**Background**

Our laboratory tests control software and visual servoing, in which a machine is steered by what its camera sees. We need a research mobile robot: a wheeled base with a belt of sonars, and a six-axis arm that carries a camera. People work beside it and open it often.

**Goals**

- Drive at 0.8 m/s or more, turn on the spot and climb a 1:12 ramp.
- Pass a doorway 800 mm wide.
- Carry 1 kg at the tool face, centred 50 mm ahead of it.
- Reach 650 mm from the arm's shoulder to the tool face, and bring that face 1.1 m above the floor.
- Keep free play at the tool face under 1 mm.
- Sense obstacles ahead and walls alongside.
- Work 1.5 hours on a charge. One person must be able to change the batteries while the robot stands on its wheels.
- Stop from the robot and from the operator's desk. The arm must not fall when power goes, and only a deliberate act may restart it.

**Constraints**

- One robot will be built. Bought parts and outside work should stay below EUR 40,000.
- Mass at most 90 kg. It must not tip on a level floor, wherever the arm points.
- Dry laboratory, hard floor, 15 to 30 °C.
- The computer is six VME cards of 233.35 x 160 mm at a pitch of 20.32 mm. They draw 13 A at 5 V.
- The camera is 52 mm square, weighs 275 g with its lens and has a 1/4-20 thread in its foot.
- The tool face follows ISO 9409-1-31.5-4-M5.
- Network and remote stop come by cable from the ceiling. The cable must stay clear of wheels and arm.

---

**Keeping the wheels on the ground**

I start with the ramp. At the full 90 kg it pulls back with 90 x 9.81 / 12 = 74 N, and rolling at 2 % adds 18 N, so the drives must hold about 92 N. A steered and driven front wheel would do it with two motors, but it must first stand crosswise before the robot can turn on the spot, and that pause spoils a visual control loop. Two driven wheels on one line turn at once. With 200 mm wheels and gearmotors of 7 N m rated and 20 N m peak, I have 2 x 7 / 0.1 = 140 N rated and 400 N peak. At 573 degrees per second they run 1.0 m/s.

Casters stand ahead and behind. If the axle lay under the centre of mass, every start would rock the camera from one caster to the other. I put it well behind, so that the front caster stays loaded. I estimate that 425 N is needed to lift that caster in the worst arm pose. The amplifiers hold the drives to 140 N, a third of that. The full 400 N would come within 6 % of it, too near for an estimate, so their setting has to be checked before the first drive. Half the distance would give half the force, and one wrongly set amplifier could then lift it.

Two rigid casters fail at the foot of the ramp. With contacts 370 mm ahead of the axle and 160 mm behind, the drive wheels would hang 9 mm in the air. So the rear caster slides on four posts in bronze bushes. It needs 160 / 12 = 13 mm of rise and has 25 mm. Its four springs give only 40 to 80 N together, which keeps the drive wheels loaded.

Each axle runs in two 6004 bearings in a milled block. A keyed coupling with 1 mm of end play joins it to the gearmotor, so the wheel's side thrust stays out of the gearbox.

**A tool face 730 mm from the shoulder**

The links are 380 mm to the elbow, 270 mm to the wrist centre and 80 mm to the tool face, 730 mm in all. The shoulder stands 505 mm above the floor, so the upright arm reaches 1235 mm.

Stretched out, with the camera still on and my estimated masses, the shoulder holds 9.81 x (0.5 x 0.19 + 2.7 x 0.37 + 1.4 x 0.47 + 1.4 x 0.70 + 1.0 x 0.78) = 34 N m. The terms are tube, elbow, forearm, wrist with camera, and payload. The elbow holds about 10 N m.

Play decides the gearing. A planetary box with 10 arc minutes of play at the shoulder would let the tool face wander 730 x 0.0029 = 2.1 mm. Strain wave gears have almost none. The size 20 set gives the shoulder 40 N m rated and 80 peak at 160:1, the elbow 15 and 45 at 120:1, and the waist 12 and 36 at 100:1. The waist and elbow could use something smaller, but the cost aim speaks for one cartridge in all three places: the same housing, bearing pair, retainer and output shaft, set up once and made three times. Of the parts made here only the cam disc differs, because it carries the end stops; motor and ratio suit each joint. The forearm's twist has a size 11 version, rated 3 N m against about 2 N m needed with the wrist bent square.

Another such drive across the wrist would be a drum 52 mm thick and 121 mm long with its motor, brake and encoder. I lay a slim planetary gearmotor in the forearm tube instead, and turn the corner with two mitre gears. It is rated 3 N m, against the same 2 N m. The price is play. Shimmed to 0.05 mm at a pitch radius of 12.5 mm, the gears let the tool face move 0.05 / 12.5 x 80 = 0.3 mm. The gearbox and the keyed shafts together may add no more than 0.4 degrees, which is another 0.6 mm. The last roll is a flat gearmotor rated 1 N m, which holds 1 kg up to 100 mm off its axis.

The upper arm lies to one side of the waist and the elbow brings the forearm back to the middle plane, so the two can fold past each other through 130 degrees each way. The upper arm is a 70 x 50 x 3 aluminium tube. At 34 N m it sees about 3 MPa, so stiffness and the room for leads inside set its section.

**Leads that keep out of the way**

Drives and solid shafts fill the axis of each joint, so no lead can pass through the middle. Hollow-shaft drives would cure that, but they work against the cost aim. The harness leaves the body in a 28 mm hose to the shoulder, runs inside the upper arm, and crosses elbow and wrist in open loops. The hose sags ahead of the robot, where the front sonars look, so an acrylic sheet 315 mm above the floor holds it above their beams. The ceiling cable comes down a mast at the rear corner, 1.1 m high.

**Low batteries, upright cards**

Cards at 65 W, brakes at 35 W, fans at 6 W, an assumed 100 W for the drives and some 25 W for losses and small loads make about 230 W, or 345 Wh in 1.5 hours. Two 12 V, 30 Ah lead batteries hold 720 Wh. Half that size would hold 360 Wh, and lead does not give all of it at this rate. Lithium would be lighter, but lead is cheaper and its weight sits low. Each battery slides out sideways between two posts, after four door screws, a plug and one thumb screw.

The cards stand upright in a cage on rubber mounts, and their height sets the hood at 540 mm. A 120 mm fan blows up between them. At its free flow of 35 l/s, 65 W warm the air by under 2 K, and at a quarter of it by about 6 K, which leaves plenty for guards and cables. The eight amplifiers stand on the 5 mm deck, which is their heat sink.

**Making and opening a single robot**

For one robot no tool pays. The frame is sawn 30 mm T-slot profile, which needs no welding jig and lets me move a sensor later. The metal covers are laser-cut from 1.5 mm 5052, which takes tight bends. Joint housings are turned or milled from 6061, with bearing and gear seats bored in one set-up; their shafts and cams are C45 steel. The eight sonar holders must insulate, so they are sintered in nylon.

The floor plate gets its posts, wheel units and casters, then the frame, skirts and rails. Deck and electronics follow, then the pedestal, covers, arm, wrist and sonars. The batteries go in last. The motor and gear units of each joint drive are built on the bench first. With the battery doors, the rear skirt and the side sonar next to the wheel taken off, a wheel draws off its axle through an open slot in the floor plate.

**Against the brief**

- Speed: met, 1.0 m/s against 0.8. Ramp: met, 92 N needed of 140 rated. Turning on the spot: met, with each wheel driven by itself.
- Doorway: met, 690 of 800 mm over the sonars beside the wheels.
- Payload: met by calculation, with the shoulder at 34 of 40 N m. That is the tightest joint.
- Reach and height: met, 730 mm against 650 and 1235 mm against 1100.
- Play: to be tested. The mitre gears take 0.3 mm, and the pitch gearbox and the keyed shafts decide the rest.
- Sensing: to be tested. Four sonars look ahead, the pair beside the wheels looks square at the walls, and the last pair looks obliquely to the rear. At 20 degrees off square, a wall alongside would lie outside the beam's 15 or so. Facing the wall, the pair beside the wheels stands 60 degrees from the rear pair instead of 40, which widens the gap toward the rear. A smooth wall may throw the slanted beams away, and the front flanks and the strip straight behind are thinly covered. The beams have to be plotted, and sonars added where they leave gaps.
- Running time: to be tested, 345 of 720 Wh by estimate. Battery change: met, with 9.6 kg to slide out at a time, though one sonar lead hangs across the near door and must be lifted aside.
- Stopping: missed. A button on the robot and one at the desk, which is still to be bought and plugs into a socket at the rear, open the same chain, and only the start button closes it. The chain has a single channel, so one welded contact can defeat it. Before release it needs a second channel through both buttons, and a second, equally checked contactor in series. Each channel must by itself close the brakes too, or the drives could go dead and let the arm fall. The model has none of this yet: the stop board's circuit has to be worked out for two channels that check each other, and the full deck has to find room for the contactor and its heavy leads.
- Arm on power loss: met for five of the six joints, which have brakes. The shoulder brake holds 0.5 x 160 = 80 N m against 34, the elbow's 0.5 x 120 = 60 against 10, and those of twist and pitch 0.05 x 100 = 5 against 2. The camera's roll has no brake, so an off-centre load there can turn. The brief's 1 kg is centred on that axis and has no lever there, so no brake is needed as long as every load is fitted that way.
- Mass: met by estimate, 78 of 90 kg, to be weighed.
- Tipping: to be tested. The stretched arm shifts the centre of mass by 3.5 / 79 = 44 mm, and I estimate the nearest tipping edge about 90 mm away. A hard stop also throws the weight forward, toward the slanting edge between front caster and drive wheel. With the centre of mass an estimated 0.3 m up, the drives' full 400 N would shift the load by 400 x 0.3 / (79 x 9.81) = 155 mm, about half of it toward that edge, and 44 + 77 = 121 mm is past it. The amplifiers are therefore set to hold each wheel to its rated 7 N m, 140 N in all and half as much again as the ramp needs. A stop then shifts the load by 54 mm, so 44 + 27 = 71 of the 90 mm are used. The wheel brakes grip about as hard: 0.2 N m on the motor is 0.2 x 30 = 6 N m at the wheel, and about 7 with the gears' friction. Without that friction the two still hold 120 N, against the ramp's 74. The arm's own stop isn't in these sums. The shoulder brake's 80 N m can shift the load by 80 / (79 x 9.81) = 103 mm, past the edge for a moment. How far the robot then rocks must be worked out before release, and the arm slowed if it is too far.
- Card, camera and tool interfaces: met, with six slots for 233.35 x 160 mm at 20.32 mm, a 1/4-20 camera screw and four M5 on 31.5 mm. Ceiling cable: met at the wheels, as it arrives 1.1 m up, to be tested at the arm. The mast stands about 640 mm from the waist axis, within the arm's reach, so the controller must keep the arm out of that corner.
- Room at 30 °C: to be tested, as the amplifiers have no fan of their own.
- People beside it: not shown. The waist can swing the stretched tool face at 1.57 x 0.73 = 1.1 m/s, so safe speeds and forces are still to be set. For opening, eight screws free the hood, and the cards draw out at the back.
- Cost: not costed. Quotes have to be added up against the EUR 40,000 before anything is ordered. The shared joint cartridge, stock profile, lead batteries and absence of tooling serve it.

design.py (build123d, millimetres) builds the pieces and their assembly, and ends with product, the parts list, where each made piece names the folder of its shop programs. Its other words: bodies: what moves as one, the first standing still; joins: how the copies of a body hold; joints: a tree, each at 0 in the pose drawn; stops: copies that meet at the end of a range; couples: gears, screws, belts and cables; rolls: how it runs on the floor; springs: their two ends; cables: drawn only; order: each copy with the way it comes from, and how far; show: about six seconds of the product at work; along: threaded on before the wire is fixed; yearly: how many are made in a year; spec: the ratings, loads, sizes and flows of such a product; drives: what moves each axis; tools: tool points with their payload. Part 1 of 5:

FILE: design.py
"""Research mobile manipulator: a two-wheel base with a belt of sonars, and a six-axis arm that carries a camera."""

from collections import defaultdict
from contextlib import contextmanager, nullcontext
from math import acos, asin, cos, degrees, hypot, pi, radians, sin, sqrt, tan
from types import SimpleNamespace

from build123d import *


# ---------------------------------------------------------------- sizes: frame
PROFILE, PROFILE_BORE, PROFILE_R = 30, 5, 2  # T-slot profile 30 x 30, slot 6
PROFILE_SLOT = [(15, 3.1), (12.5, 3.1), (12.5, 7), (9, 7), (5.5, 3.5)]
PROFILE_VOID, PROFILE_VOID_AT, PROFILE_SINK = 4, 11.2, 11
FRAME_FRONT, FRAME_REAR, HALF_WIDTH, FRAME_TOP = -345, 365, 250, 245
FRAME_MID, HALF_LENGTH = (FRAME_FRONT + FRAME_REAR) / 2, (FRAME_REAR - FRAME_FRONT) / 2
FRAME_Z, FRAME_UNDER = FRAME_TOP - PROFILE / 2, FRAME_TOP - PROFILE
MEMBER_Y, RAIL_Y = HALF_WIDTH - PROFILE / 2, HALF_WIDTH + PROFILE / 2
CROSS_X = (FRAME_FRONT + PROFILE / 2, FRAME_REAR - PROFILE / 2)
FRONT_RAIL_X = FRAME_FRONT - PROFILE / 2
RAIL_SCREW_X, RAIL_SCREW_Y = (-250, 10, 270), 150
FLOOR_Z, FLOOR_T, CORNER_CUT = 45, 6, 135
FLOOR_TOP = FLOOR_Z + FLOOR_T
POST_W, POST_X, POST_Y = 20, (-198, 25), 95  # with its door off, a battery slides out between the side posts
SKIRT_SCREW_Z = (75, 185)
ARM_DECK_FRONT, DECK_FRONT, DECK_HALF = -290, -140, 248
ARM_DECK_T, DECK_T = 10, 5
DECK_TOP, ARM_DECK_TOP = FRAME_TOP + DECK_T, FRAME_TOP + ARM_DECK_T
ARM_DECK_SCREW_X, DECK_SCREW_X = (-270, -155), (-120, 100, 300)
DECK_WINDOW = (45, 0, 50, 150)  # x, y, length, width

# ---------------------------------------------------------------- sizes: covers
SHEET = 1.5
COVER_FRONT, COVER_TOP, COVER_T, COVER_LIP = -180, 345, 4, 24
HOOD_FRONT, HOOD_BROW, HOOD_TOP = 54, 127, 540
ANGLE, ANGLE_T, ANGLE_FROM, ANGLE_TO = 25, 4, -135, 335
PANEL_SCREW_X, HOOD_SCREW_X, COVER_SCREW_Z = (-100, 20), (80, 260), 265
TOP_SCREW_X, TOP_SCREW_Y = (-160, -63, 34), 236
BACK_LIP, BACK_SCREW_Z, BACK_SCREW_Y = 27, (330, 480), 205
BACK_WINDOW = (-31.5, 398, 126, 264)  # y, z, width, height; the cards close it and draw out through it
FAN_AT, FAN, FAN_PITCH, FAN_T = (85, 475), 80, 71.5, 25
CAGE_FAN, CAGE_FAN_PITCH, FAN_GUARD_T = 120, 105, 1.6
SWITCH_Y, SWITCH_HOLE = (-150, 170), 22.3  # 22 mm panel devices
SWITCHES = {"Release switch": (SWITCH_Y[0], 400), "Stop button": (SWITCH_Y[0], 500), "Remote stop socket": (SWITCH_Y[1], 290),
            "Charge socket": (SWITCH_Y[1], 345), "Isolator": (SWITCH_Y[1], 415), "Start button": (SWITCH_Y[1], 490)}  # y, z
RELEASE_X, RELEASE_Z, RELEASE_D = [-160 + 30 * k for k in range(5)], 305, 16  # a button for each of the arm's brakes, on the far side beside the waist
BACK_BUSHES, VIDEO_BUSH = ((-195, 495), (90, 345)), (-125, 345)  # y, z
BOX_AT, BOX_SIZE, BOX_WALL, BOX_FOOT = (-195, 315), (90, 60, 60), 14, 30  # junction box: y, z; width, height, depth
BOX_SINK, ARM_SOCKET_D, ARM_SOCKET_L, ARM_PLUG_L = 8, 32, 22, 38
GUARD_FRONT, GUARD_REAR, GUARD_Z, GUARD_T = -607, -437, 315, 4
GUARD_BAR, GUARD_BRACKET, GUARD_BRACKET_Y, GUARD_NUT_Y = (15, 5), (60, 4), 185, 60
GUARD_SCREW_X = GUARD_REAR - GUARD_BAR[0] / 2
MAST_AT, MAST_D, MAST_WALL = (382, 228), 25, 2
MAST_FOOT_Z, MAST_TOP, MAST_SCREW_Y = 220, 1100, (155, 190)
MAST_BORE, STAY_Z, STAY_H, STAY_PITCH = MAST_D + 0.4, 500, 15, 26
TETHER_D, TETHER_AT, TETHER_CLIP_Z = 8, (8, -17), 1070  # from the mast's axis

# ---------------------------------------------------------------- sizes: sonars
SONAR_W, SONAR_H, SONAR_DEEP = 56, 80, 41
SONAR_REACH, SONAR_DROP, SONAR_SCREW, SONAR_LEAD, BRACKET_T = 35, 42, 30, (13, 22), 4
TRANSDUCER_D = 38.4  # electrostatic transducer, series 600
CAPACITOR, CAPACITOR_AT = (12.5, 20), (-12, 14)  # on the ranging module
SONARS = [(x, side * y, side * heading) for side in (-1, 1) for x, y, heading in
          ((FRONT_RAIL_X, 110, 180), (FRONT_RAIL_X, RAIL_Y, 180), (160, RAIL_Y, 90), (350, RAIL_Y, 30))]

# ---------------------------------------------------------------- sizes: running gear
# The axle lies so far behind the centre of mass that, in any pose of the arm, it takes 425 N to lift the front caster; the gearmotors could give 400 at most, and their amplifiers hold them to 140.
AXLE_X, WHEEL_D, TRACK, TYRE_W, RIM_D, WHEEL_SLOT = 140, 200, 400, 36, 160, 186
BLOCK_Y, BLOCK_L, BLOCK_W = 112, 64, 80  # the wheel unit's sizes run outward from BLOCK_Y
BLOCK_BOLTS, GEARMOTOR_PITCH, CAP_PCD = [(x, z) for x in (-28, 28) for z in (24, 52)], 64, 56
WHEEL_BEARING, WHEEL_SEAT = (20, 42, 12), 39  # 6004-2RS
COUPLING_FROM, COUPLING_TO, STUB_D, HUB_FROM, HUB_TO = 4, 36, 14, 73, 91
COUPLING_PLAY = 1  # between the two shafts' shoulders, so that the bearings alone locate the axle
AXLE_WASHER = (13, 35, 5)  # DIN 6340
STUB_KEYS, HUB_KEY = (11.5, 28), 82  # middles of the keys, DIN 6885 A
CASTER_X, CASTER_H, CASTER_WHEEL, CASTER_TRAIL = (-255, 275), 102, 75, 25
CASTER_PITCH, PILLAR_PITCH, PILLAR_D, CASTER_PLATE_T, CASTER_RISE = 54, (100, 130), 20, 6, 25
GUIDE_D, GUIDE_SEAT, GUIDE_L, GUIDE_FLANGE = 12, 16, 70, 3  # with the caster's trail, the bushes slide at any friction under 1.4
GUIDE_FOOT, GUIDE_PLAY = 3, 0.3  # the posts stand in milled seats; the play takes up their place, 0.06, and their lean, 0.08
SPRING_D, SPRING_WIRE, SPRING_FITTED, SPRING_FREE, SPRING_COILS = 20, 1.2, 50, 75, 8  # 40 to 80 N in all: the weight stays on the drive wheels
SPRING_SEAT = CASTER_H + CASTER_PLATE_T + GUIDE_FLANGE
BATTERY, BATTERY_X, BATTERY_Y, TRAY_PITCH, TRAY_L = (175, 166, 125), -96, 115, 120, 460
BATTERY_POLE, POLE_D, POLE_H, POLE_CAP = (60, 55), 16, 12, (26, 18)
KEEPER_W, KEEPER_T, KEEPER_FOOT, KEEPER_HOOK, KEEPER_SCREW = 60, 3, 31, 20, 20
BATTERY_SOCKET, BATTERY_SOCKET_Z, BATTERY_SOCKET_PITCH, BATTERY_PLUG_L = (28, 44, 15), 105, 19, 32

# ---------------------------------------------------------------- sizes: electronics
AMP_X, AMP_Y, AMP_PITCH = -62, [55 * (k - 3.5) for k in range(8)], 120
CONTACTOR_AT, FUSE_AT, CONVERTER_AT, GEAR_PITCH = (275, 110), (275, 185), ((175, 110), (175, 185)), 76
STOP_BOARD, SONAR_BOARD, BOARD_R, BOARD_EDGE, BOARD_HOLE, BOARD_T, BOARD_LIFT = (110, 130), (100, 70), 3, 5, 3.2, 1.6, 8
STOP_PLUGS = {"supply": (-38, 55), "stop chain": (-19.5, 55), "start": (-1, 55), "contactor": (13.5, 55), "release": (34, 55), "home supply": (-26, -15),
              "IO card": (-30, -55), "release buttons": (-9, -55), "arm brakes": (17, -55), "wheel brakes": (36, -55)}
SONAR_PLUG_X, SONAR_PLUG_Y, HOST_PLUG_AT = (33, 20, 7, -6), 25, (-42, 0)
STOP_BOARD_AT, SONAR_BOARD_AT = (68, 152), (250, -180)
CARD, SLOT_PITCH, RAIL_PITCH = (160, 233.35), 20.32, 255.85  # IEC 60297 double Eurocard
RACK_L, CARD_SETBACK, CARD_SOCKET = 175.6, 2.5, 11.5  # IEC 60297-3: backplane to front panel, with DIN 41612 sockets
RACK_AT, RACK_W, RACK_RAIL, RACK_T = (FRAME_REAR - 7 - RACK_L, -35, 398), 144, 12, 2
SLOTS, SLOT_SCREW, GUIDE_PEG = [-54 + SLOT_PITCH * k for k in range(6)], 4.3, 3
MOUNT_H, MOUNT_X, MOUNT_Y = 10, (RACK_L / 2 - 50, RACK_L / 2 + 50), 87

# ---------------------------------------------------------------- sizes: arm
WAIST_X, PEDESTAL_H, SHOULDER_Z, UPPER_ARM, FOREARM, FLANGE = -220, 90, 505, 380, 270, 80
SHOULDER_POSE, ELBOW_POSE, TWIST_POSE, PITCH_POSE = -68, -56, -8, -99  # from the middle of each range
RANGE = {"waist": 150, "shoulder": 95, "elbow": 130, "twist": 170, "pitch": 100, "camera": 170}  # each way; the controller also keeps the arm off the hood
OVERRUN = 3  # degrees from a limit to its stop
FOOT_D, FOOT_T, FOOT_PCD, FOOT_SPIGOT = 140, 12, 120, 90
TURRET_D, TURRET_T, TURRET_SKIRT = 140, 12, 92
HEAD_W, HEAD_FOOT, HEAD_BOLT = 46, 62, (53, 13)
BARREL, CAN_BORE, CAN_LAP, POCKET = 80, 76, 10, 70
SHOULDER_CAN, ELBOW_CAN, HOSE_CAN, HOSE_AT, HOSE_FLAT = 87, 30, 72, 49, 25
BEAM_W, BEAM_H, BEAM_WALL, NECK, TENON, TENON_SCREWS = 70, 50, 3, 48, 40, (58, 80)
COLLAR_W, COLLAR_T = 5, 5
BEAM_BUSH_X, ARM_WAY_Z, HARNESS_PITCH, HARNESS_BLOCK = (104, 276), 38, 44, (30, 22, 42)
ROOT_REAR, ROOT_TOP, ROOT_W, ROOT_T, TWIST_BOLT = -10, 62, 56, 46, (23, 18.5)
CLIP_AT, ROOT_BORE_L = (48, 34), 69
TROUGH_W, TROUGH_FLOOR, ROOT_COVER_PITCH = 18, 17, (46, 30)  # the twist drive's sockets lie open in a trough on the far side
TUBE_D, TUBE_BORE = 46, 42
PITCH_SOCKET_Z, PITCH_SOCKET_SIDE, PITCH_SOCKET, PITCH_PLUG = 22, 60, (12, 19.5), (15, 22, 24)  # M12 x 1, behind a window in the tube
WRIST_W, WRIST_UP, WRIST_DOWN, WRIST_LAP, WRIST_SCREWS = 48, 17, 30, 8, (37, 40)
WRIST_BEARING, WRIST_FLANGE = (8, 16, 5), (18, 1.1)  # F688: the flange lies within the width
PINION_BEARING, PINION_SPACER, PINION_END, MESH_SHIM = (15, 24, 5), 6.5, -45, 0.5  # 6802: 900 N on the upper one at peak torque, of 1250
PITCH_MOTOR_Z, PITCH_MOTOR_L, PITCH_MOTOR_PCD, PITCH_SHAFT = -51, 92, 20, (8, 24)
KEY_W, KEY_FLOOR, KEY_TOP = 3, 2.2, 5.4  # from the axis; the wrist's 8 mm shafts take the DIN 6885 key for 8 to 10, as a 2 x 2 would bear half as much again
MOTOR_KEY, MOTOR_KEY_Z, MOTOR_SET_Z, BEVEL_KEY = 16, -36.5, -41.5, 10  # 72 and 95 MPa on the hubs' flanks at peak torque, 48 and 63 at rated
ADAPTER_BORE, ADAPTER_FLOOR, ADAPTER_PCD = 26, 3, 34
PITCH_STOP_X, TWIST_STOP_R, ROLL_STOP_R, WRIST_STOP_D = 16, 22, 23, 3  # twist and roll stop at 172 degrees
BEVEL_M, BEVEL_TEETH, BEVEL_FACE, BEVEL_PLAY = 1.25, 20, 6, 0.05
BEVEL_BACK, BEVEL_FRONT, BEVEL_HUB, BEVEL_SET, GEAR_SPACER = 19, 8.8, 20, 16.3, 27.7
DISC_D, YOKE_BASE, YOKE_T, CHEEK_T, CHEEK_R, DISC_PCD = 84, 34, 6, 7, 14, 72
NOSE_D, NOSE_WEB, NOSE_END, TOOL_BEARING, TOOL_MOTOR_PCD = 60, 58, 72, (15, 24, 5), 44
TOOL_SEAT, TOOL_SHIM = NOSE_WEB + 3, 0.5  # the shoulder of the gearmotor's shaft, and the room between it and the flange's hub
WRIST_PLUG_L, ROLL_LEAD_SIDE, ROLL_LEAD_D, ROLL_LEAD_HOLE = 60, 15, 3.5, 5
TOOL_D, TOOL_PCD, TOOL_PILOT = 40, 31.5, 20  # ISO 9409-1-31.5-4-M5
CAMERA_W, CAMERA_FROM, CAMERA_TO, CAMERA_SCREW, CAMERA_PIN, LENS_D, LENS_L = 52, 20, 70, 45, 31, 42, 45
C_MOUNT, TRIPOD = (25.4, 0.794), (6.35, 1.27)  # 1"-32 and 1/4"-20 UNC

# The two joint cartridges. z runs along the axis toward the output, from the gear housing's back face.
LARGE = SimpleNamespace(  # strain wave size 20
    od=BARREL, length=46, seat=31, bearing=(45, 58, 7), retainer=4, retainer_pcd=68, retainer_m=3,
    spline_d=70, spline_w=7.5, pilot_d=54, pilot_h=3, spline_pcd=62, spline_n=12, spline_m=3, spline_sink=0, spline_l=25,
    cup_d=51, cup_top=21, hub_d=32, hub_from=19, hub_to=24, hub_bore=16, hub_pcd=24, hub_n=8, hub_m=5, hub_l=20,
    face=57, flange_d=78, flange_t=6, out_pcd=58, out_m=5, out_l=12, out_floor=6.5, out_pilot=30, dowel=4,
    wall=18, relief=10, motor_d=52, motor_pilot=22, motor_pcd=36, motor_m=3, motor_sink=3.5, motor_l=10,
    shaft=8, tail=6, wave_d=21, wave_top=9, wave_screw=(4, 6), encoder=(32, 12, 26), cam_root=17, cam_home=20.5,
    clock=3, clock_l=16, clock_in=5, cam_dowel=(17, 90, 10), brake=(46, 16, 39), brake_disc=(32, 2, 7), brake_m=3, brake_l=20, brake_sink=0,
    motor_socket=30, brake_socket=0)
SMALL = SimpleNamespace(  # strain wave size 11
    od=52, length=35, seat=20, bearing=(25, 37, 7), retainer=4, retainer_pcd=44, retainer_m=2.5,
    spline_d=40, spline_w=5, pilot_d=31, pilot_h=2, spline_pcd=35, spline_n=8, spline_m=2.5, spline_sink=2.8, spline_l=16,
    cup_d=28, cup_top=12, hub_d=18, hub_from=11, hub_to=14, hub_bore=6, hub_pcd=12, hub_n=6, hub_m=3, hub_l=14,
    face=45, flange_d=TUBE_D, flange_t=5, out_pcd=34, out_m=3, out_l=10, out_floor=5.5, out_pilot=16, dowel=3,
    wall=13, relief=6.5, motor_d=26, motor_pilot=12, motor_pcd=19, motor_m=2, motor_sink=2.2, motor_l=8,
    shaft=4, tail=3, wave_d=12, wave_top=7, wave_screw=(3, 4), encoder=(22, 9, 17), cam_root=10, cam_home=15,
    clock=2.5, clock_l=12, clock_in=4, cam_dowel=(9.5, 120, 8), brake=(26, 10, 21), brake_disc=(14, 1, 4), brake_m=2, brake_l=12, brake_sink=2.2,
    motor_socket=90, brake_socket=90)
MOTOR_L = {"waist": 42, "shoulder": 60, "elbow": 42, "twist": 40}
RATIO = {"waist": 100, "shoulder": 160, "elbow": 120, "twist": 100}
SOCKET_SIDE = {"waist": 0, "shoulder": 180, "elbow": 0, "twist": 0}  # degrees; the sockets of motor and brake count from there
STOP_PIN_D, STOP_PIN_Z, STOP_TONGUE, STOP_TIP_R = 10, 25, 7, 22.7  # at 113 N m: 310 MPa in the tongue, 195 in its seat
STOP_FLAT, STOP_HEAD_D, STOP_HEAD, STOP_SCREW = 39, 22, 2, 8
SENSOR_L, SENSOR_GAP = 22, 0.6
SHIM_ROOM, SHIM_NIP = 0.5, 0.03  # the shim comes 1.2 thick and is peeled until it is SHIM_NIP over its room, so the cam clamps the inner rings
NIP = 0.3  # retainer and link stand off the housing, so that their screws clamp the outer rings and the circular spline
FIT = 0.04  # taken off a spigot

# Metric screws: pitch, clearance hole, counterbore
THREAD = {2: (0.4, 2.4, 4.2), 2.5: (0.45, 2.9, 5), 3: (0.5, 3.4, 6), 4: (0.7, 4.5, 8), 5: (0.8, 5.5, 9.5), 6: (1, 6.6, 11), 8: (1.25, 9, 15)}
CAP_HEAD = {2: (3.8, 1.5), 2.5: (4.5, 2), 3: (5.5, 2.5), 4: (7, 3), 5: (8.5, 4), 6: (10, 5), 8: (13, 6)}
BUTTON_HEAD = {2.5: (4.7, 1.4, 1.5), 3: (5.7, 1.65, 2), 4: (7.6, 2.2, 2.5), 5: (9.5, 2.75, 3), 6: (10.5, 3.3, 4), 8: (14, 4.4, 5)}
CLINCH_HOLE = 5.4

# ---------------------------------------------------------------- features
UP, DOWN, REAR, FRONT, FAR, NEAR = (0, 0, 1), (0, 0, -1), (1, 0, 0), (-1, 0, 0), (0, 1, 0), (0, -1, 0)
BELOW = (Align.CENTER, Align.CENTER, Align.MAX)
CUT = Mode.SUBTRACT


def spot(x, y, z, way=UP, along=None):
    """A place on a face; its z axis points out of the material."""
    return Plane((x, y, z), x_dir=along or (FAR if abs(way[0]) > 0.9 else Vector(REAR) - Vector(way) * way[0]), z_dir=way).location


def circle(pcd, count, z, way=UP, start=0):
    turns = [radians(start + 360 * k / count) for k in range(count)]
    return [spot(pcd / 2 * cos(a), pcd / 2 * sin(a), z, way) for a in turns]


def radial(d, z, *angles):
    return [Rot(0, 0, a) * spot(d / 2, 0, z, REAR) for a in angles]


def grid(length, width, z, way=UP, x=0, y=0):
    return [spot(x + i * length / 2, y + k * width / 2, z, way) for i in (-1, 1) for k in (-1, 1)]


def lifted(spots, by):
    return [s * Pos(0, 0, by) for s in spots]


def behind(spots, thickness):
    """The same holes, seen from the other face."""
    return [s * Pos(0, 0, -thickness) * Rot(180, 0, 0) for s in spots]


def within(frame, spots):
    return [frame * s for s in spots]


def drill(spots, d, depth):
    with Locations(*spots):
        Cylinder(d / 2, depth, align=BELOW, mode=CUT)


def clear(spots, m, depth, sink=0):
    """Clearance holes for a screw, counterbored by sink."""
    drill(spots, THREAD[m][1], depth)
    if sink:
        drill(spots, THREAD[m][2], sink)


def tap(spots, m, depth):
    """Blind tapped holes; the core goes three pitches deeper."""
    drill(spots, m, depth)
    drill(spots, round(m - THREAD[m][0] + 0.01, 1), depth + 3 * THREAD[m][0])


def ream(spots, d, depth):
    """Blind reamed holes over their pilots."""
    drill(spots, d, depth)
    drill(spots, round(d - 0.2, 1), depth + 1)


def rod(d, z0, z1, x=0, y=0, mode=Mode.ADD):
    with Locations((x, y, (z0 + z1) / 2)):
        Cylinder(d / 2, abs(z1 - z0), mode=mode)


def boss(spots, d, height):
    with Locations(*lifted(spots, height)):
        Cylinder(d / 2, height, align=BELOW)


def block(x0, x1, y0, y1, z0, z1, mode=Mode.ADD):
    with Locations(((x0 + x1) / 2, (y0 + y1) / 2, (z0 + z1) / 2)):
        Box(abs(x1 - x0), abs(y1 - y0), abs(z1 - z0), mode=mode)


def slab(length, width, r, z0, z1, x=0, y=0, plane=Plane.XY, mode=Mode.ADD):
    with BuildSketch(plane.offset(z0), mode=Mode.PRIVATE) as outline:
        with Locations((x, y)):
            RectangleRounded(length, width, r)
    extrude(plane.offset(z0) * outline.sketch_local, z1 - z0, dir=plane.z_dir, mode=mode)


def prism(corners, z0, z1, plane=Plane.XY, mode=Mode.ADD):
    """A polygon, extruded; a corner's third number is its radius."""
    with BuildSketch(mode=Mode.PRIVATE) as outline:
        Polygon(*[c[:2] for c in corners], align=None)
        for c in corners:
            if len(c) > 2:
                fillet(outline.vertices().sort_by_distance((*c[:2], 0))[0], c[2])
    extrude(plane.offset(z0) * outline.sketch_local, z1 - z0, dir=plane.z_dir, mode=mode)


def hexagon(flats, z0, z1, mode=Mode.ADD):
    prism([(flats / sqrt(3) * cos(k * pi / 3), flats / sqrt(3) * sin(k * pi / 3)) for k in range(6)], z0, z1, mode=mode)


def turned(*corners, mode=Mode.ADD):
    """A section of (diameter, z) corners, revolved about z; a corner's third number is its chamfer."""
    points, section = [Vector(c[0] / 2, c[1]) for c in corners], []
    for k, (c, p) in enumerate(zip(corners, points)):
        beside = (points[k - 1], points[(k + 1) % len(points)])
        section += [p + (q - p).normalized() * c[2] for q in beside] if len(c) > 2 else [p]
    with BuildSketch(mode=Mode.PRIVATE) as outline:
        Polygon(*section, align=None)
    revolve(Plane.XZ * outline.sketch_local, Axis.Z, mode=mode)


def sleeve(outer, inner, z0, z1, edge=0.3):
    turned((inner, z0, edge), (outer, z0, edge), (outer, z1, edge), (inner, z1, edge))


def recess(d, z, depth, lead=0.5):
    """A bore from the face at z with a lead-in; the sign of depth is its direction."""
    s = lead if depth > 0 else -lead
    turned((0, z), (d + 2 * lead, z), (d, z + s), (d, z + depth), (0, z + depth), mode=CUT)


def folded(path, t, z0, z1, plane=Plane.XY):
    """Sheet that lies to the left of path, bent with an inside radius of one thickness."""
    points = [Vector(p) for p in path]
    runs = [(b - a).normalized() for a, b in zip(points, points[1:])]
    one, other = [], []
    for p, a, b in zip(points, [runs[0], *runs], [*runs, runs[-1]]):
        q = p + Vector(-a.Y - b.Y, a.X + b.X) * (t / (1 + a.dot(b)))
        turn = a.cross(b).Z
        radii = ((), ()) if abs(turn) < 1e-9 else ((2 * t,), (t,)) if turn > 0 else ((t,), (2 * t,))
        one.append((p.X, p.Y, *radii[0]))
        other.append((q.X, q.Y, *radii[1]))
    prism(one + other[::-1], z0, z1, plane)


def key_slot(width, length, z, floor, top, mode=CUT, side=0):
    """The round-ended outline of a parallel key on a shaft along z; side counts in degrees from +x."""
    with BuildSketch(mode=Mode.PRIVATE) as outline:
        with Locations((0, z)):
            SlotOverall(length, width, rotation=90)
    plane = Plane.YZ.rotated((0, 0, side)).offset(floor)
    extrude(plane * outline.sketch_local, top - floor, dir=plane.z_dir, mode=mode)


def profile_section():
    slot = PROFILE_SLOT + [(u, -v) for u, v in PROFILE_SLOT[::-1]]
    with BuildSketch(mode=Mode.PRIVATE) as section:
        RectangleRounded(PROFILE, PROFILE, PROFILE_R)
        with PolarLocations(0, 4):
            Polygon(*slot[::-1], align=None, mode=CUT)
        with GridLocations(2 * PROFILE_VOID_AT, 2 * PROFILE_VOID_AT, 2, 2):
            Circle(PROFILE_VOID / 2, mode=CUT)
        Circle(PROFILE_BORE / 2, mode=CUT)
    return section.sketch_local


def profile(x0, x1):
    extrude(Plane.YZ.offset(x0) * profile_section(), x1 - x0, dir=REAR)


def tapped(spots, m, depth, pitch=None, male=False):
    """Threads of a bought part, for the parts list."""
    return [{"male": male, "d": m, "pitch": pitch or THREAD[m][0], "from": tuple(s.position), "to": tuple((s * Pos(0, 0, -depth)).position)} for s in spots]


# ---------------------------------------------------------------- hole patterns that pieces share
SIDES = (-1, 1)
POSTS = [Pos(x, s * MEMBER_Y) * Rot(0, 0, s * 90) for x in POST_X for s in SIDES]
POSTS += [Pos(x, s * POST_Y) * Rot(0, 0, a) for x, a in zip(CROSS_X, (180, 0)) for s in SIDES]
POST_FACE = [spot(PROFILE / 2, 0, z, REAR) for z in SKIRT_SCREW_Z]
WHEEL_UNITS = [spot(AXLE_X, s * BLOCK_Y, WHEEL_D / 2, (0, s, 0), (-s, 0, 0)) for s in SIDES]  # y up, z outward
BLOCK_FOOT = [spot(x, FLOOR_TOP - WHEEL_D / 2, z, NEAR) for x, z in BLOCK_BOLTS]
BATTERIES = [Pos(BATTERY_X, s * BATTERY_Y, FLOOR_TOP + SHEET) for s in SIDES]
INNER_KEEPERS, OUTER_KEEPERS = ([b * Rot(0, 0, way * s * 90) * Pos(BATTERY[1] / 2, 0) for s, b in zip(SIDES, BATTERIES)] for way in SIDES)
KEEPER_HOLE = spot(KEEPER_SCREW, 0, KEEPER_T)
KEEPER_FEET = [k * spot(KEEPER_SCREW, 0, -SHEET) for k in INNER_KEEPERS + OUTER_KEEPERS]
BATTERY_SOCKETS = [spot(POST_X[1] - POST_W / 2, s * MEMBER_Y, BATTERY_SOCKET_Z, FRONT, NEAR) for s in SIDES]
BATTERY_SOCKET_HOLES = [spot(s * BATTERY_SOCKET_PITCH / 2, 0, BATTERY_SOCKET[2]) for s in SIDES]
DOOR_SCREWS = [spot(x, -HALF_WIDTH - 2 * SHEET, z, NEAR) for x in POST_X for z in SKIRT_SCREW_Z]
RELEASE_BUTTONS = [spot(x, HALF_WIDTH, RELEASE_Z, FAR) for x in RELEASE_X]
POLES = [spot(BATTERY_POLE[0], s * BATTERY_POLE[1], BATTERY[2] + POLE_H) for s in SIDES]
TRAY_SCREWS = [spot(BATTERY_X + s * TRAY_PITCH / 2, 0, FLOOR_TOP) for s in SIDES]  # their heads stand between the batteries
ARM_DECK_SCREWS = [spot(x, s * MEMBER_Y, FRAME_TOP) for x in ARM_DECK_SCREW_X for s in SIDES]
STRIP_SCREWS = [spot((FRAME_FRONT + PROFILE + ARM_DECK_FRONT) / 2, s * MEMBER_Y, FRAME_TOP) for s in SIDES]
DECK_SCREWS = [spot(x, s * MEMBER_Y, FRAME_TOP) for x in DECK_SCREW_X for s in SIDES]
BACK_FOOT = [spot(CROSS_X[1], s * BACK_SCREW_Y, FRAME_TOP, UP, FAR) for s in SIDES]
BACK_SIDES = [spot(CROSS_X[1], s * HALF_WIDTH, z, (0, s, 0)) for s in SIDES for z in BACK_SCREW_Z]
HOOD_SCREWS = [spot(x, s * HALF_WIDTH, COVER_SCREW_Z, (0, s, 0)) for s in SIDES for x in HOOD_SCREW_X]
AMP_FEET = [spot(AMP_X + s * AMP_PITCH / 2, y, DECK_TOP) for y in AMP_Y for s in SIDES]
GEAR_FEET = [spot(x + s * GEAR_PITCH / 2, y, DECK_TOP) for x, y in (CONTACTOR_AT, FUSE_AT, *CONVERTER_AT) for s in SIDES]
BOARD_FEET = [p for size, (x, y) in ((STOP_BOARD, STOP_BOARD_AT), (SONAR_BOARD, SONAR_BOARD_AT)) for p in grid(*(v - 2 * BOARD_EDGE for v in size), DECK_TOP, x=x, y=y)]
CAGE_FAN_AT = (RACK_AT[0] + RACK_L / 2, RACK_AT[1])
CAGE_FAN_SCREWS = grid(CAGE_FAN_PITCH, CAGE_FAN_PITCH, DECK_TOP, UP, *CAGE_FAN_AT)
RACK_FEET = [spot(RACK_AT[0] + x, RACK_AT[1] + s * MOUNT_Y, DECK_TOP) for x in MOUNT_X for s in SIDES]
RACK_RAILS = [(x, s * RAIL_PITCH / 2) for x in (RACK_RAIL / 2, RACK_L - RACK_RAIL / 2) for s in SIDES]
BACKPLANE_SCREWS = [spot(-3, SLOTS[k] + SLOT_SCREW, s * RAIL_PITCH / 2, FRONT) for k in (0, -1) for s in SIDES]
HEAD_BOLTS = [(s * HEAD_BOLT[0], k * HEAD_BOLT[1]) for s in SIDES for k in SIDES]
CAN_SCREWS = (60, 180, 300)
HEAD_DROP = SHOULDER_Z - ARM_DECK_TOP - PEDESTAL_H - LARGE.face - TURRET_T
TUBE_L = FOREARM - WRIST_DOWN - ROOT_TOP - SMALL.wall - SMALL.face
CHEEK_Y = WRIST_W / 2 + 1
PINION_SEAT = -BEVEL_BACK - MESH_SHIM
PINION_FLOOR = PINION_SEAT - 2 * PINION_BEARING[2] - PINION_SPACER
FOOT_DOWEL = spot(FOOT_PCD / 2, 0, 0)
BEVEL_KEY_Z = -(BEVEL_BACK + BEVEL_FRONT) / 2
STOP_SEAT, STOP_SHANK = spot(STOP_FLAT, 0, STOP_PIN_Z, REAR), LARGE.pilot_d / 2 - STOP_FLAT
STOP_SCREWS = [spot(0, s * STOP_SCREW, STOP_HEAD) for s in SIDES]


def on_back(y, z):
    return spot(FRAME_REAR, y, z, REAR)


FAN_SCREWS = within(on_back(*FAN_AT), grid(FAN_PITCH, FAN_PITCH, 0))
STAY_SCREWS = [on_back(MAST_AT[1] + s * STAY_PITCH / 2, STAY_Z + STAY_H / 2) for s in SIDES]
JUNCTION = spot(COVER_FRONT, *BOX_AT, FRONT, NEAR)
BOX_SCREWS = [spot(s * (BOX_SIZE[0] - BOX_WALL) / 2, BOX_SIZE[1] / 2, BOX_SIZE[2] / 2, FAR) for s in SIDES]
BOX_UNDER = BOX_AT[1] - BOX_SIZE[1] / 2


def panel_screws(side):
    return [spot(x, side * HALF_WIDTH, COVER_SCREW_Z, (0, side, 0)) for x in PANEL_SCREW_X]


def top_screws(side):
    return [spot(x, side * TOP_SCREW_Y, COVER_TOP) for x in TOP_SCREW_X]


def spline_holes(j, z, way=DOWN):
    return circle(j.spline_pcd, j.spline_n, z, way, 180 / j.spline_n)


def hub_holes(j, z):
    return circle(j.hub_pcd, j.hub_n, z, DOWN, 180 / j.hub_n)


def output_holes(j, z):
    return circle(j.out_pcd, 4, z, UP, 45)


def retainer_holes(j, z):
    return circle(j.retainer_pcd, 4, z, UP, 45)


def motor_holes(j, z):
    return circle(j.motor_pcd, 3, z)


def ring_split(bearing):
    """Outside diameter of a ball bearing's inner ring."""
    return round(bearing[0] + 0.32 * (bearing[1] - bearing[0]), 1)


def cam_d(j):
    return j.pilot_d - 1


def sensor_d(j):
    """The circle on which the home switch's face stands."""
    return 2 * (j.cam_home + SENSOR_GAP)


def cam_z(j):
    """Where the home switch faces the cam's track; on the large joints it looks through the stop pin."""
    return STOP_PIN_Z if j is LARGE else (j.hub_to + j.seat - 2) / 2


def spline_dowel(j, z, way=DOWN):
    """Clocks the housing and the circular spline on their link."""
    return circle(j.spline_pcd, 1, z, way)


def cam_dowel(j, z, way=DOWN):
    """Clocks the cam on the output shaft."""
    return circle(2 * j.cam_dowel[0], 1, z, way, j.cam_dowel[1])


# ---------------------------------------------------------------- frame
def make_side_member():  # drilled for the posts from both ends, so that it serves either side
    with BuildPart() as part:
        profile(-HALF_LENGTH, HALF_LENGTH)
        clear([spot(s * (x - FRAME_MID), 0, PROFILE / 2) for x in POST_X for s in SIDES], 6, PROFILE, PROFILE_SINK)
        clear([spot(x - FRAME_MID, -PROFILE / 2, 0, NEAR) for x in CROSS_X], 6, PROFILE, PROFILE_SINK)
    return part.part


def make_cross_member():
    half = HALF_WIDTH - PROFILE
    with BuildPart() as part:
        profile(-half, half)
        clear([spot(s * POST_Y, 0, PROFILE / 2) for s in SIDES], 6, PROFILE, PROFILE_SINK)
        drill([spot(s * half, 0, 0, (s, 0, 0)) for s in SIDES], 6, 16)
    return part.part


def make_side_rail():
    with BuildPart() as part:
        profile(FRAME_FRONT - PROFILE, FRAME_REAR)
        clear([spot(x, -PROFILE / 2, 0, NEAR) for x in RAIL_SCREW_X], 6, PROFILE, PROFILE_SINK)
    return part.part


def make_front_rail():
    with BuildPart() as part:
        profile(-HALF_WIDTH + 0.5, HALF_WIDTH - 0.5)
        clear([spot(s * RAIL_SCREW_Y, -PROFILE / 2, 0, NEAR) for s in SIDES], 6, PROFILE, PROFILE_SINK)
    return part.part


def make_post():
    with BuildPart() as part:
        block(-PROFILE / 2, PROFILE / 2, -POST_W / 2, POST_W / 2, FLOOR_TOP, FRAME_UNDER)
        tap([spot(0, 0, FRAME_UNDER), spot(0, 0, FLOOR_TOP, DOWN)], 6, 14)
        tap(POST_FACE, 4, 8)
    return part.part


def make_socket_post():  # carries a battery's socket on either face
    with BuildPart() as part:
        add(make_post())
        tap([spot(k * BATTERY_SOCKET_PITCH / 2, s * POST_W / 2, BATTERY_SOCKET_Z, (0, s, 0)) for k in SIDES for s in SIDES], 3, 6)
    return part.part


def make_floor_plate():  # the wheels' slots are open to the edge, so that a wheel draws off its axle
    front, rear, edge, c = FRAME_FRONT + 1, FRAME_REAR - 1, HALF_WIDTH - 1, CORNER_CUT
    ahead, astern, inner = AXLE_X - WHEEL_SLOT / 2, AXLE_X + WHEEL_SLOT / 2, (TRACK - TYRE_W) / 2 - 3
    half = [(rear, edge - c, 10), (astern, edge - c + rear - astern, 6), (astern, inner, 6), (ahead, inner, 6), (ahead, edge, 6), (front + c, edge, 10), (front, edge - c, 10)]
    with BuildPart() as part:
        prism(half + [(x, -y, r) for x, y, r in half[::-1]], FLOOR_Z, FLOOR_TOP)
        for x in CASTER_X:
            rod(136, FLOOR_Z, FLOOR_TOP, x, mode=CUT)
            clear(grid(*PILLAR_PITCH, FLOOR_TOP, x=x), 6, FLOOR_T)
        drill(grid(*PILLAR_PITCH, FLOOR_TOP, x=CASTER_X[1]), GUIDE_D, GUIDE_FOOT)
        clear([p * spot(0, 0, FLOOR_TOP) for p in POSTS], 6, FLOOR_T)
        clear([p for unit in WHEEL_UNITS for p in lifted(within(unit, BLOCK_FOOT), FLOOR_T)], 8, FLOOR_T)
        drill(TRAY_SCREWS + KEEPER_FEET, 5, FLOOR_T)
    return part.part


def make_deck():  # carries the electronics and is the amplifiers' heat sink
    with BuildPart() as part:
        slab(FRAME_REAR - DECK_FRONT - 1, 2 * DECK_HALF, 3, FRAME_TOP, DECK_TOP, (FRAME_REAR + DECK_FRONT) / 2)
        slab(*DECK_WINDOW[2:], 15, FRAME_TOP, DECK_TOP, *DECK_WINDOW[:2], mode=CUT)
        rod(CAGE_FAN - 4, FRAME_TOP, DECK_TOP, *CAGE_FAN_AT, CUT)  # air for the card cage
        clear(lifted(DECK_SCREWS + BACK_FOOT, DECK_T), 5, DECK_T)
        drill(AMP_FEET + GEAR_FEET + RACK_FEET + CAGE_FAN_SCREWS, 4, DECK_T)
        drill(BOARD_FEET, 3, DECK_T)
    return part.part


def make_arm_deck():
    with BuildPart() as part:
        slab(DECK_FRONT - ARM_DECK_FRONT, 2 * DECK_HALF, 3, FRAME_TOP, ARM_DECK_TOP, (ARM_DECK_FRONT + DECK_FRONT) / 2)
        rod(FOOT_SPIGOT, FRAME_TOP, ARM_DECK_TOP, WAIST_X, mode=CUT)
        clear(lifted(ARM_DECK_SCREWS, ARM_DECK_T), 6, ARM_DECK_T)
        drill(within(Pos(WAIST_X, 0), circle(FOOT_PCD, 6, ARM_DECK_TOP, start=30)), 6, ARM_DECK_T)
        drill([Pos(WAIST_X, 0, ARM_DECK_TOP) * FOOT_DOWEL], 3.98, ARM_DECK_T)
        drill(lifted(within(JUNCTION, BOX_SCREWS), ARM_DECK_TOP - BOX_UNDER - BOX_SIZE[1]), 6, ARM_DECK_T)
    return part.part


# ---------------------------------------------------------------- covers
def skirt(post):
    """Wraps one end of the frame, as far as the side posts, which stand that far from the middle."""
    a, b, c, end = HALF_LENGTH, HALF_WIDTH, CORNER_CUT, post - POST_W / 2
    screws = [spot(post, s * (b + SHEET), z, (0, s, 0)) for s in SIDES for z in SKIRT_SCREW_Z]
    screws += [spot(a + SHEET, s * POST_Y, z, REAR) for s in SIDES for z in SKIRT_SCREW_Z]
    with BuildPart() as part:
        folded([(end, b), (a - c, b), (a, b - c), (a, c - b), (a - c, -b), (end, -b)], SHEET, FLOOR_Z, FRAME_UNDER - 1)
        drill(screws, 5, SHEET)
    return part.part


def make_skirt():  # draws off to the rear, between the sonars
    return skirt(POST_X[1] - FRAME_MID)


def make_front_skirt():
    return skirt(FRAME_MID - POST_X[0])


def make_battery_door():  # laps over the skirts' ends and shares their screws
    with BuildPart() as part:
        slab(POST_X[1] - POST_X[0] + POST_W, FRAME_UNDER - 1 - FLOOR_Z, 2, HALF_WIDTH + SHEET, HALF_WIDTH + 2 * SHEET, sum(POST_X) / 2, (FRAME_UNDER - 1 + FLOOR_Z) / 2, Plane.XZ)
        drill(DOOR_SCREWS, 5, SHEET)
    return part.part


def cover_angle(side):
    y = side * (HALF_WIDTH - SHEET)
    with BuildPart() as part:
        block(ANGLE_FROM, ANGLE_TO, y, y - side * ANGLE, DECK_TOP, DECK_TOP + ANGLE_T)
        block(ANGLE_FROM, ANGLE_TO, y, y - side * ANGLE_T, DECK_TOP, DECK_TOP + ANGLE)
        clear([spot(x, side * MEMBER_Y, DECK_TOP + ANGLE_T) for x in DECK_SCREW_X], 5, ANGLE_T)
        drill([spot(x, y, COVER_SCREW_Z, (0, side, 0)) for x in PANEL_SCREW_X + HOOD_SCREW_X], 4, ANGLE_T)
    return part.part


def make_near_angle():
    return cover_angle(-1)


def make_far_angle():
    return cover_angle(1)


def side_panel():
    top, inner = COVER_TOP - COVER_T, TURRET_D / 2
    with BuildPart() as part:
        folded([(HALF_WIDTH, FRAME_TOP + 0.5), (HALF_WIDTH, top), (HALF_WIDTH - COVER_LIP, top)], SHEET, COVER_FRONT + 4, HOOD_FRONT - 0.5, Plane.YZ)
        folded([(COVER_FRONT + 10, HALF_WIDTH), (COVER_FRONT, HALF_WIDTH), (COVER_FRONT, inner)], SHEET, ARM_DECK_TOP + 1, top - 5)
        block(COVER_FRONT, COVER_FRONT + SHEET, inner, HALF_WIDTH - 5, top - 5, top - 0.5)
        drill(panel_screws(1), 5, SHEET)
        drill(lifted(top_screws(1), -COVER_T), CLINCH_HOLE, SHEET)
    return part.part


def make_far_panel():
    with BuildPart() as part:
        add(side_panel())
        drill(RELEASE_BUTTONS, RELEASE_D + 0.3, SHEET)
    return part.part


def make_near_panel():
    with BuildPart() as part:
        add(side_panel().mirror(Plane.XZ))
        drill([JUNCTION], ARM_SOCKET_D + 0.3, SHEET)
    return part.part


def make_top_cover():
    with BuildPart() as part:
        slab(HOOD_FRONT - 1 - COVER_FRONT, 2 * HALF_WIDTH, 2, COVER_TOP - COVER_T, COVER_TOP, (HOOD_FRONT - 1 + COVER_FRONT) / 2)
        rod(TURRET_D + 8, COVER_TOP - COVER_T, COVER_TOP, WAIST_X, mode=CUT)
        drill(top_screws(-1) + top_screws(1), 5, COVER_T)
    return part.part


def make_front_strip():
    front = FRAME_FRONT + PROFILE
    with BuildPart() as part:
        slab(ARM_DECK_FRONT - front - 1, 2 * DECK_HALF, 2, FRAME_TOP, FRAME_TOP + COVER_T, (ARM_DECK_FRONT + front) / 2)
        drill(lifted(STRIP_SCREWS, COVER_T), 6, COVER_T)
    return part.part


def make_hood():
    brow, foot = Vector(HOOD_BROW, HOOD_TOP), Vector(HOOD_FRONT, COVER_TOP)
    slope = (foot - brow).normalized()
    notch = brow + slope * 5
    with BuildPart() as part:
        folded([(HALF_WIDTH, FRAME_TOP + 0.5), (HALF_WIDTH, HOOD_TOP), (-HALF_WIDTH, HOOD_TOP), (-HALF_WIDTH, FRAME_TOP + 0.5)], SHEET, HOOD_FRONT, FRAME_REAR, Plane.YZ)
        prism([(HOOD_FRONT, COVER_TOP), (notch.X, notch.Y), (HOOD_BROW + 4, notch.Y), (HOOD_BROW + 4, HOOD_TOP), (HOOD_FRONT, HOOD_TOP)], -HALF_WIDTH, HALF_WIDTH, Plane.XZ, CUT)
        folded([(HOOD_BROW + 10, HOOD_TOP), brow, foot], SHEET, 5 - HALF_WIDTH, HALF_WIDTH - 5, Plane.XZ)
        folded([notch, foot], SHEET, 2 - HALF_WIDTH, HALF_WIDTH - 2, Plane.XZ)
        drill(HOOD_SCREWS + BACK_SIDES, 5, SHEET)
    return part.part


def make_hood_back():
    y, lip, top = HALF_WIDTH - SHEET, FRAME_REAR - BACK_LIP, HOOD_TOP - SHEET - 0.2
    wall = Plane(on_back(0, 0))
    with BuildPart() as part:
        folded([(lip, -y), (FRAME_REAR, -y), (FRAME_REAR, y), (lip, y)], SHEET, DECK_TOP + 5, top - 5)
        folded([(FRAME_REAR, top - 10), (FRAME_REAR, top), (lip, top)], SHEET, 5 - y, y - 5, Plane.XZ)  # backs the stop button
        folded([(lip, DECK_TOP), (FRAME_REAR, DECK_TOP), (FRAME_REAR, DECK_TOP + 10)], SHEET, 5 - y, y - 5, Plane.XZ)
        drill(lifted(BACK_SIDES, -SHEET), CLINCH_HOLE, SHEET)
        drill(lifted(BACK_FOOT, DECK_T + SHEET), 6, SHEET)
        drill(lifted(BACK_FOOT, top - FRAME_TOP), 11, SHEET)  # lets the driver reach the foot's screws
        slab(*BACK_WINDOW[2:], 1, -SHEET, 0, *BACK_WINDOW[:2], plane=wall, mode=CUT)
        for k in range(-3, 4):  # fan outlet
            slab(72 - 3 * k * k, 6, 2.5, -SHEET, 0, FAN_AT[0], FAN_AT[1] + 9 * k, plane=wall, mode=CUT)
        clear(FAN_SCREWS + STAY_SCREWS, 4, SHEET)
        drill([on_back(*p) for p in SWITCHES.values()], SWITCH_HOLE, SHEET)
        drill([on_back(*VIDEO_BUSH)], 12, SHEET)
        drill([on_back(*p) for p in BACK_BUSHES], 22, SHEET)
    return part.part


def make_junction_box():  # a hood over the arm's plug: with its two screws out it slides off, and the hose with it
    width, height, depth = BOX_SIZE
    with BuildPart() as part:
        slab(width, height, 3, 0, depth)
        slab(width - 2 * BOX_WALL, height - 8, 10, 0, depth - 10, mode=CUT)
        rod(25, 0, depth, mode=CUT)  # M25 x 1.5 for the hose fitting
        clear(BOX_SCREWS, 6, height, BOX_SINK)
    return part.part


def make_box_foot():  # takes the hose's pull into the arm deck
    x, y = COVER_FRONT - BOX_SIZE[2] / 2, BOX_AT[0]
    with BuildPart() as part:
        block(x - BOX_FOOT / 2, x + BOX_FOOT / 2, y - BOX_SIZE[0] / 2, y + BOX_SIZE[0] / 2, ARM_DECK_TOP, BOX_UNDER)
        clear(lifted(within(JUNCTION, BOX_SCREWS), -BOX_SIZE[1]), 6, BOX_UNDER - ARM_DECK_TOP)
    return part.part


def make_hose_guard():
    with BuildPart() as part:
        slab(GUARD_REAR - GUARD_FRONT, 2 * HALF_WIDTH, 2, 0, GUARD_T, (GUARD_REAR + GUARD_FRONT) / 2)
        clear([spot(GUARD_SCREW_X, s * y, GUARD_T) for s in SIDES for y in (GUARD_NUT_Y, GUARD_BRACKET_Y)], 4, GUARD_T)
    return part.part


def make_guard_bar():
    with BuildPart() as part:
        block(GUARD_REAR - GUARD_BAR[0], GUARD_REAR, -HALF_WIDTH, HALF_WIDTH, 0, GUARD_BAR[1])
        clear([spot(GUARD_SCREW_X, s * y, GUARD_BAR[1]) for s in SIDES for y in (GUARD_NUT_Y, GUARD_BRACKET_Y)], 4, GUARD_BAR[1])
    return part.part


def make_guard_bracket():
    x, (width, t) = FRAME_FRONT - PROFILE, GUARD_BRACKET
    with BuildPart() as part:
        folded([(x, FRAME_UNDER), (x, GUARD_Z), (GUARD_REAR - 30, GUARD_Z)], t, -width / 2, width / 2, Plane.XZ)
        clear([spot(x, 0, FRAME_Z, REAR)], 5, t)
        drill([spot(GUARD_SCREW_X, 0, GUARD_Z)], 4, t)
    return part.part


def make_mast():
    with BuildPart() as part:
        rod(MAST_D, 0, MAST_TOP - MAST_FOOT_Z)
        rod(MAST_D - 2 * MAST_WALL, 0, MAST_TOP - MAST_FOOT_Z, mode=CUT)
    return part.part


def make_mast_foot():
    x, y = MAST_AT
    deep, top = 2 * (x - FRAME_REAR), FRAME_TOP + 20
    with BuildPart() as part:
        block(FRAME_REAR, FRAME_REAR + 12, MAST_SCREW_Y[0] - 12, y, FRAME_UNDER, top)
        block(FRAME_REAR, FRAME_REAR + deep, y - deep / 2, y + deep / 2, FRAME_UNDER, top)
        fillet(part.edges().filter_by(Axis.Z).sort_by_distance((FRAME_REAR + 12, y - deep / 2, FRAME_TOP))[0], 8)
        rod(MAST_BORE, MAST_FOOT_Z, top, x, y, CUT)
        clear([spot(FRAME_REAR + 12, v, FRAME_Z, REAR) for v in MAST_SCREW_Y], 5, 12)
        drill([spot(FRAME_REAR + deep, y, z, REAR) for z in (FRAME_Z, FRAME_TOP + 10)], 5, deep / 2)
    return part.part


def make_mast_stay():
    x, y = MAST_AT
    with BuildPart() as part:
        slab(2 * (x - FRAME_REAR), STAY_PITCH + 12, 3, STAY_Z, STAY_Z + STAY_H, x, y)
        rod(MAST_BORE, STAY_Z, STAY_Z + STAY_H, x, y, CUT)
        tap(behind(STAY_SCREWS, 0), 4, 7.6)
    return part.part


def make_tether_clip():
    with BuildPart() as part:
        rod(MAST_D + 3, 0, 8)
        rod(TETHER_D + 5, 0, 8, *TETHER_AT)
        rod(MAST_D, 0, 8, mode=CUT)
        rod(TETHER_D, 0, 8, *TETHER_AT, CUT)
    return part.part

# ---------------------------------------------------------------- sonars
def sonar_screws(z):
    return [spot(0, s * SONAR_SCREW, z) for s in SIDES]


def make_sonar_box():
    w, h, top, rim = SONAR_W / 2, SONAR_H / 2, SONAR_DEEP, 0.5
    with BuildPart() as part:
        folded([(w, rim), (w, top), (-w, top), (-w, rim)], SHEET, 4 - h, h - 4, Plane.XZ)
        folded([(h, rim), (h, top), (-h, top), (-h, rim)], SHEET, 4 - w, w - 4, Plane.YZ)
        for s in SIDES:  # the walls close the corners
            block(s * w, s * (w - SHEET), 2 - h, h - 2, rim, top - 5)
            block(2 - w, w - 2, s * h, s * (h - SHEET), rim, top - 5)
        rod(43, 0, top, mode=CUT)
        clear(sonar_screws(top), 4, SHEET)
        drill([spot(SONAR_LEAD[0], h, SONAR_LEAD[1], FAR)], 8, SHEET)
    return part.part


def make_sonar_holder():  # insulates the transducer from the box
    wall = SONAR_DEEP - SHEET
    with BuildPart() as part:
        rod(47, wall - 6, wall)
        rod(42.4, wall, SONAR_DEEP + 1.5)
        slab(12, 2 * SONAR_SCREW + 11, 5, wall - 6, wall)
        boss(sonar_screws(5 + BOARD_T), 10, wall - 5 - BOARD_T)
        rod(TRANSDUCER_D + 0.3, wall - 6, SONAR_DEEP, mode=CUT)
        rod(35, wall, SONAR_DEEP + 1.5, mode=CUT)
        drill(sonar_screws(wall), 4.8, wall)
    return part.part


def make_sonar_bracket():
    with BuildPart() as part:
        folded([(SONAR_REACH, -SONAR_DROP - SONAR_H / 2), (SONAR_REACH, BRACKET_T), (-12, BRACKET_T)], BRACKET_T, -SONAR_W / 2, SONAR_W / 2, Plane.XZ)
        for s in SIDES:
            prism([(-12, s * 5), (18, s * SONAR_W / 2), (-12, s * SONAR_W / 2)], 0, BRACKET_T, mode=CUT)
        clear([spot(0, 0, BRACKET_T)], 5, BRACKET_T)
        drill([spot(SONAR_REACH, 0, s * SONAR_SCREW - SONAR_DROP, REAR) for s in SIDES], 4, BRACKET_T)
    return part.part


def make_transducer():
    with BuildPart() as part:
        turned((0, SONAR_DEEP - 8), (TRANSDUCER_D, SONAR_DEEP - 8, 1), (TRANSDUCER_D, SONAR_DEEP), (33, SONAR_DEEP), (32, SONAR_DEEP - 0.6), (0, SONAR_DEEP - 0.6))
        for s in SIDES:
            block(s * 10, s * 13, 5, 6, SONAR_DEEP - 12, SONAR_DEEP - 8)
    return part.part


def make_ranging_module():
    with BuildPart() as part:
        slab(45, 2 * SONAR_SCREW + 10, 2, 5, 5 + BOARD_T)
        boss(sonar_screws(0), 8, 5)
        block(-18, -4, -18, -4, 5 + BOARD_T, 20)
        block(4, 12, -20, 2, 5 + BOARD_T, 11)
        block(5, 20, 6, 13, 5 + BOARD_T, 14)
        clear(sonar_screws(5 + BOARD_T), 4, 5 + BOARD_T)
    return part.part


def make_sonar_capacitor():  # gives the 2 A of a ping, so that the module keeps 4.6 V at the end of the longest lead
    d, length = CAPACITOR
    with BuildPart() as part:
        turned((0, 0), (d, 0), (d, 2), (d - 1, 2.5), (d, 3), (d, length, 0.5), (0, length))
    return part.part


# ---------------------------------------------------------------- wheel units, along z from the gearmotor's face
def make_bearing_block():
    half = BLOCK_W / 2
    with BuildPart() as part:
        block(-half, half, FLOOR_TOP - WHEEL_D / 2, half, 0, BLOCK_L)
        recess(36, 0, BLOCK_L)
        recess(WHEEL_BEARING[1], BLOCK_L, WHEEL_SEAT - BLOCK_L)
        tap(grid(GEARMOTOR_PITCH, GEARMOTOR_PITCH, 0, DOWN), 5, 10)
        tap(circle(CAP_PCD, 4, BLOCK_L, start=45), 4, 9)
        tap(BLOCK_FOOT, 8, 16)
    return part.part


def make_bearing_cap():
    seat, outer = WHEEL_SEAT + 2 * WHEEL_BEARING[2], WHEEL_BEARING[1] - 0.2
    with BuildPart() as part:
        turned((34, seat), (outer, seat, 0.3), (outer, BLOCK_L), (70, BLOCK_L, 0.3), (70, BLOCK_L + 4, 0.5), (34, BLOCK_L + 4, 0.3))
        clear(circle(CAP_PCD, 4, BLOCK_L + 4, start=45), 4, 4)
    return part.part


def make_axle():
    stub, seat, end = STUB_D - 0.02, WHEEL_BEARING[0], HUB_TO - 0.5
    start = (COUPLING_FROM + COUPLING_TO) / 2
    with BuildPart() as part:
        turned((0, start), (stub, start, 0.5), (stub, COUPLING_TO), (25, COUPLING_TO, 0.3), (25, WHEEL_SEAT, 0.3), (seat, WHEEL_SEAT), (seat, end, 0.7),
               (9.5, end), (9.5, end + 3), (12, end + 3), (12, end + 23, 1.2), (0, end + 23))  # M12 with its relief
        key_slot(5, 12, STUB_KEYS[1], STUB_D / 2 - 3, STUB_D)
        key_slot(6, 14, HUB_KEY, seat / 2 - 3.5, seat)
    return part.part


def make_coupling():
    start = COUPLING_FROM + COUPLING_PLAY
    with BuildPart() as part:
        sleeve(30, STUB_D, start, COUPLING_TO, 0.5)
        block(0, STUB_D / 2 + 2.3, -2.5, 2.5, start, COUPLING_TO, CUT)
    return part.part


def make_axle_spacer():
    with BuildPart() as part:
        sleeve(26, WHEEL_BEARING[0] + 0.2, WHEEL_SEAT + 2 * WHEEL_BEARING[2], HUB_FROM)
    return part.part


def make_wheel_hub():
    bore, end = WHEEL_BEARING[0] + 0.02, 2 * (TRACK / 2 - BLOCK_Y) - HUB_FROM
    with BuildPart() as part:
        turned((bore, HUB_FROM, 0.5), (RIM_D, HUB_FROM, 1), (RIM_D, end, 1), (RIM_D - 12, end, 0.5), (RIM_D - 12, HUB_TO), (bore, HUB_TO, 0.5))
        block(0, WHEEL_BEARING[0] / 2 + 2.8, -3, 3, HUB_FROM, HUB_TO, CUT)
        drill(circle(96, 6, HUB_TO, start=30), 36, HUB_TO - HUB_FROM)
    return part.part


def make_tyre():
    mid = TRACK / 2 - BLOCK_Y
    with BuildPart() as part:
        turned((RIM_D, mid - TYRE_W / 2), (WHEEL_D, mid - TYRE_W / 2), (WHEEL_D, mid + TYRE_W / 2), (RIM_D, mid + TYRE_W / 2))
        fillet(part.edges().filter_by(GeomType.CIRCLE).group_by(SortBy.RADIUS)[-1], 6)
    return part.part


def make_wheel_gearmotor():
    with BuildPart() as part:
        slab(BLOCK_W, BLOCK_W, 5, -8, 0)
        turned((0, -104), (46, -104, 2), (46, -90), (72, -90, 2), (72, -42), (66, -42), (66, -8), (35.98, -8), (35.98, 3, 0.5), (0, 3))
        block(-8, 8, 30, 42, -80, -60)
        rod(20.2, -12, 3, mode=CUT)
        rod(26.2, -12, -4, mode=CUT)
        clear(grid(GEARMOTOR_PITCH, GEARMOTOR_PITCH, 0), 5, 8)
    return part.part


def make_wheel_shaft():
    end = (COUPLING_FROM + COUPLING_TO) / 2 - 1
    with BuildPart() as part:
        turned((0, -11.9), (26.1, -11.9), (26.1, -4.1), (20.1, -4.1), (20.1, COUPLING_FROM), (STUB_D - 0.02, COUPLING_FROM), (STUB_D - 0.02, end, 0.5), (0, end))
        key_slot(5, 12, STUB_KEYS[0], STUB_D / 2 - 3, STUB_D)
    return part.part


def make_key(width, length):
    with BuildPart() as part:
        key_slot(width, length, 0, 0, width, Mode.ADD)
    return part.part


def make_square_key(width, length):
    with BuildPart() as part:
        block(0, width, -width / 2, width / 2, -length / 2, length / 2)
    return part.part


def make_inner_ring(bearing):
    with BuildPart() as part:
        sleeve(ring_split(bearing), bearing[0], 0, bearing[2])
    return part.part
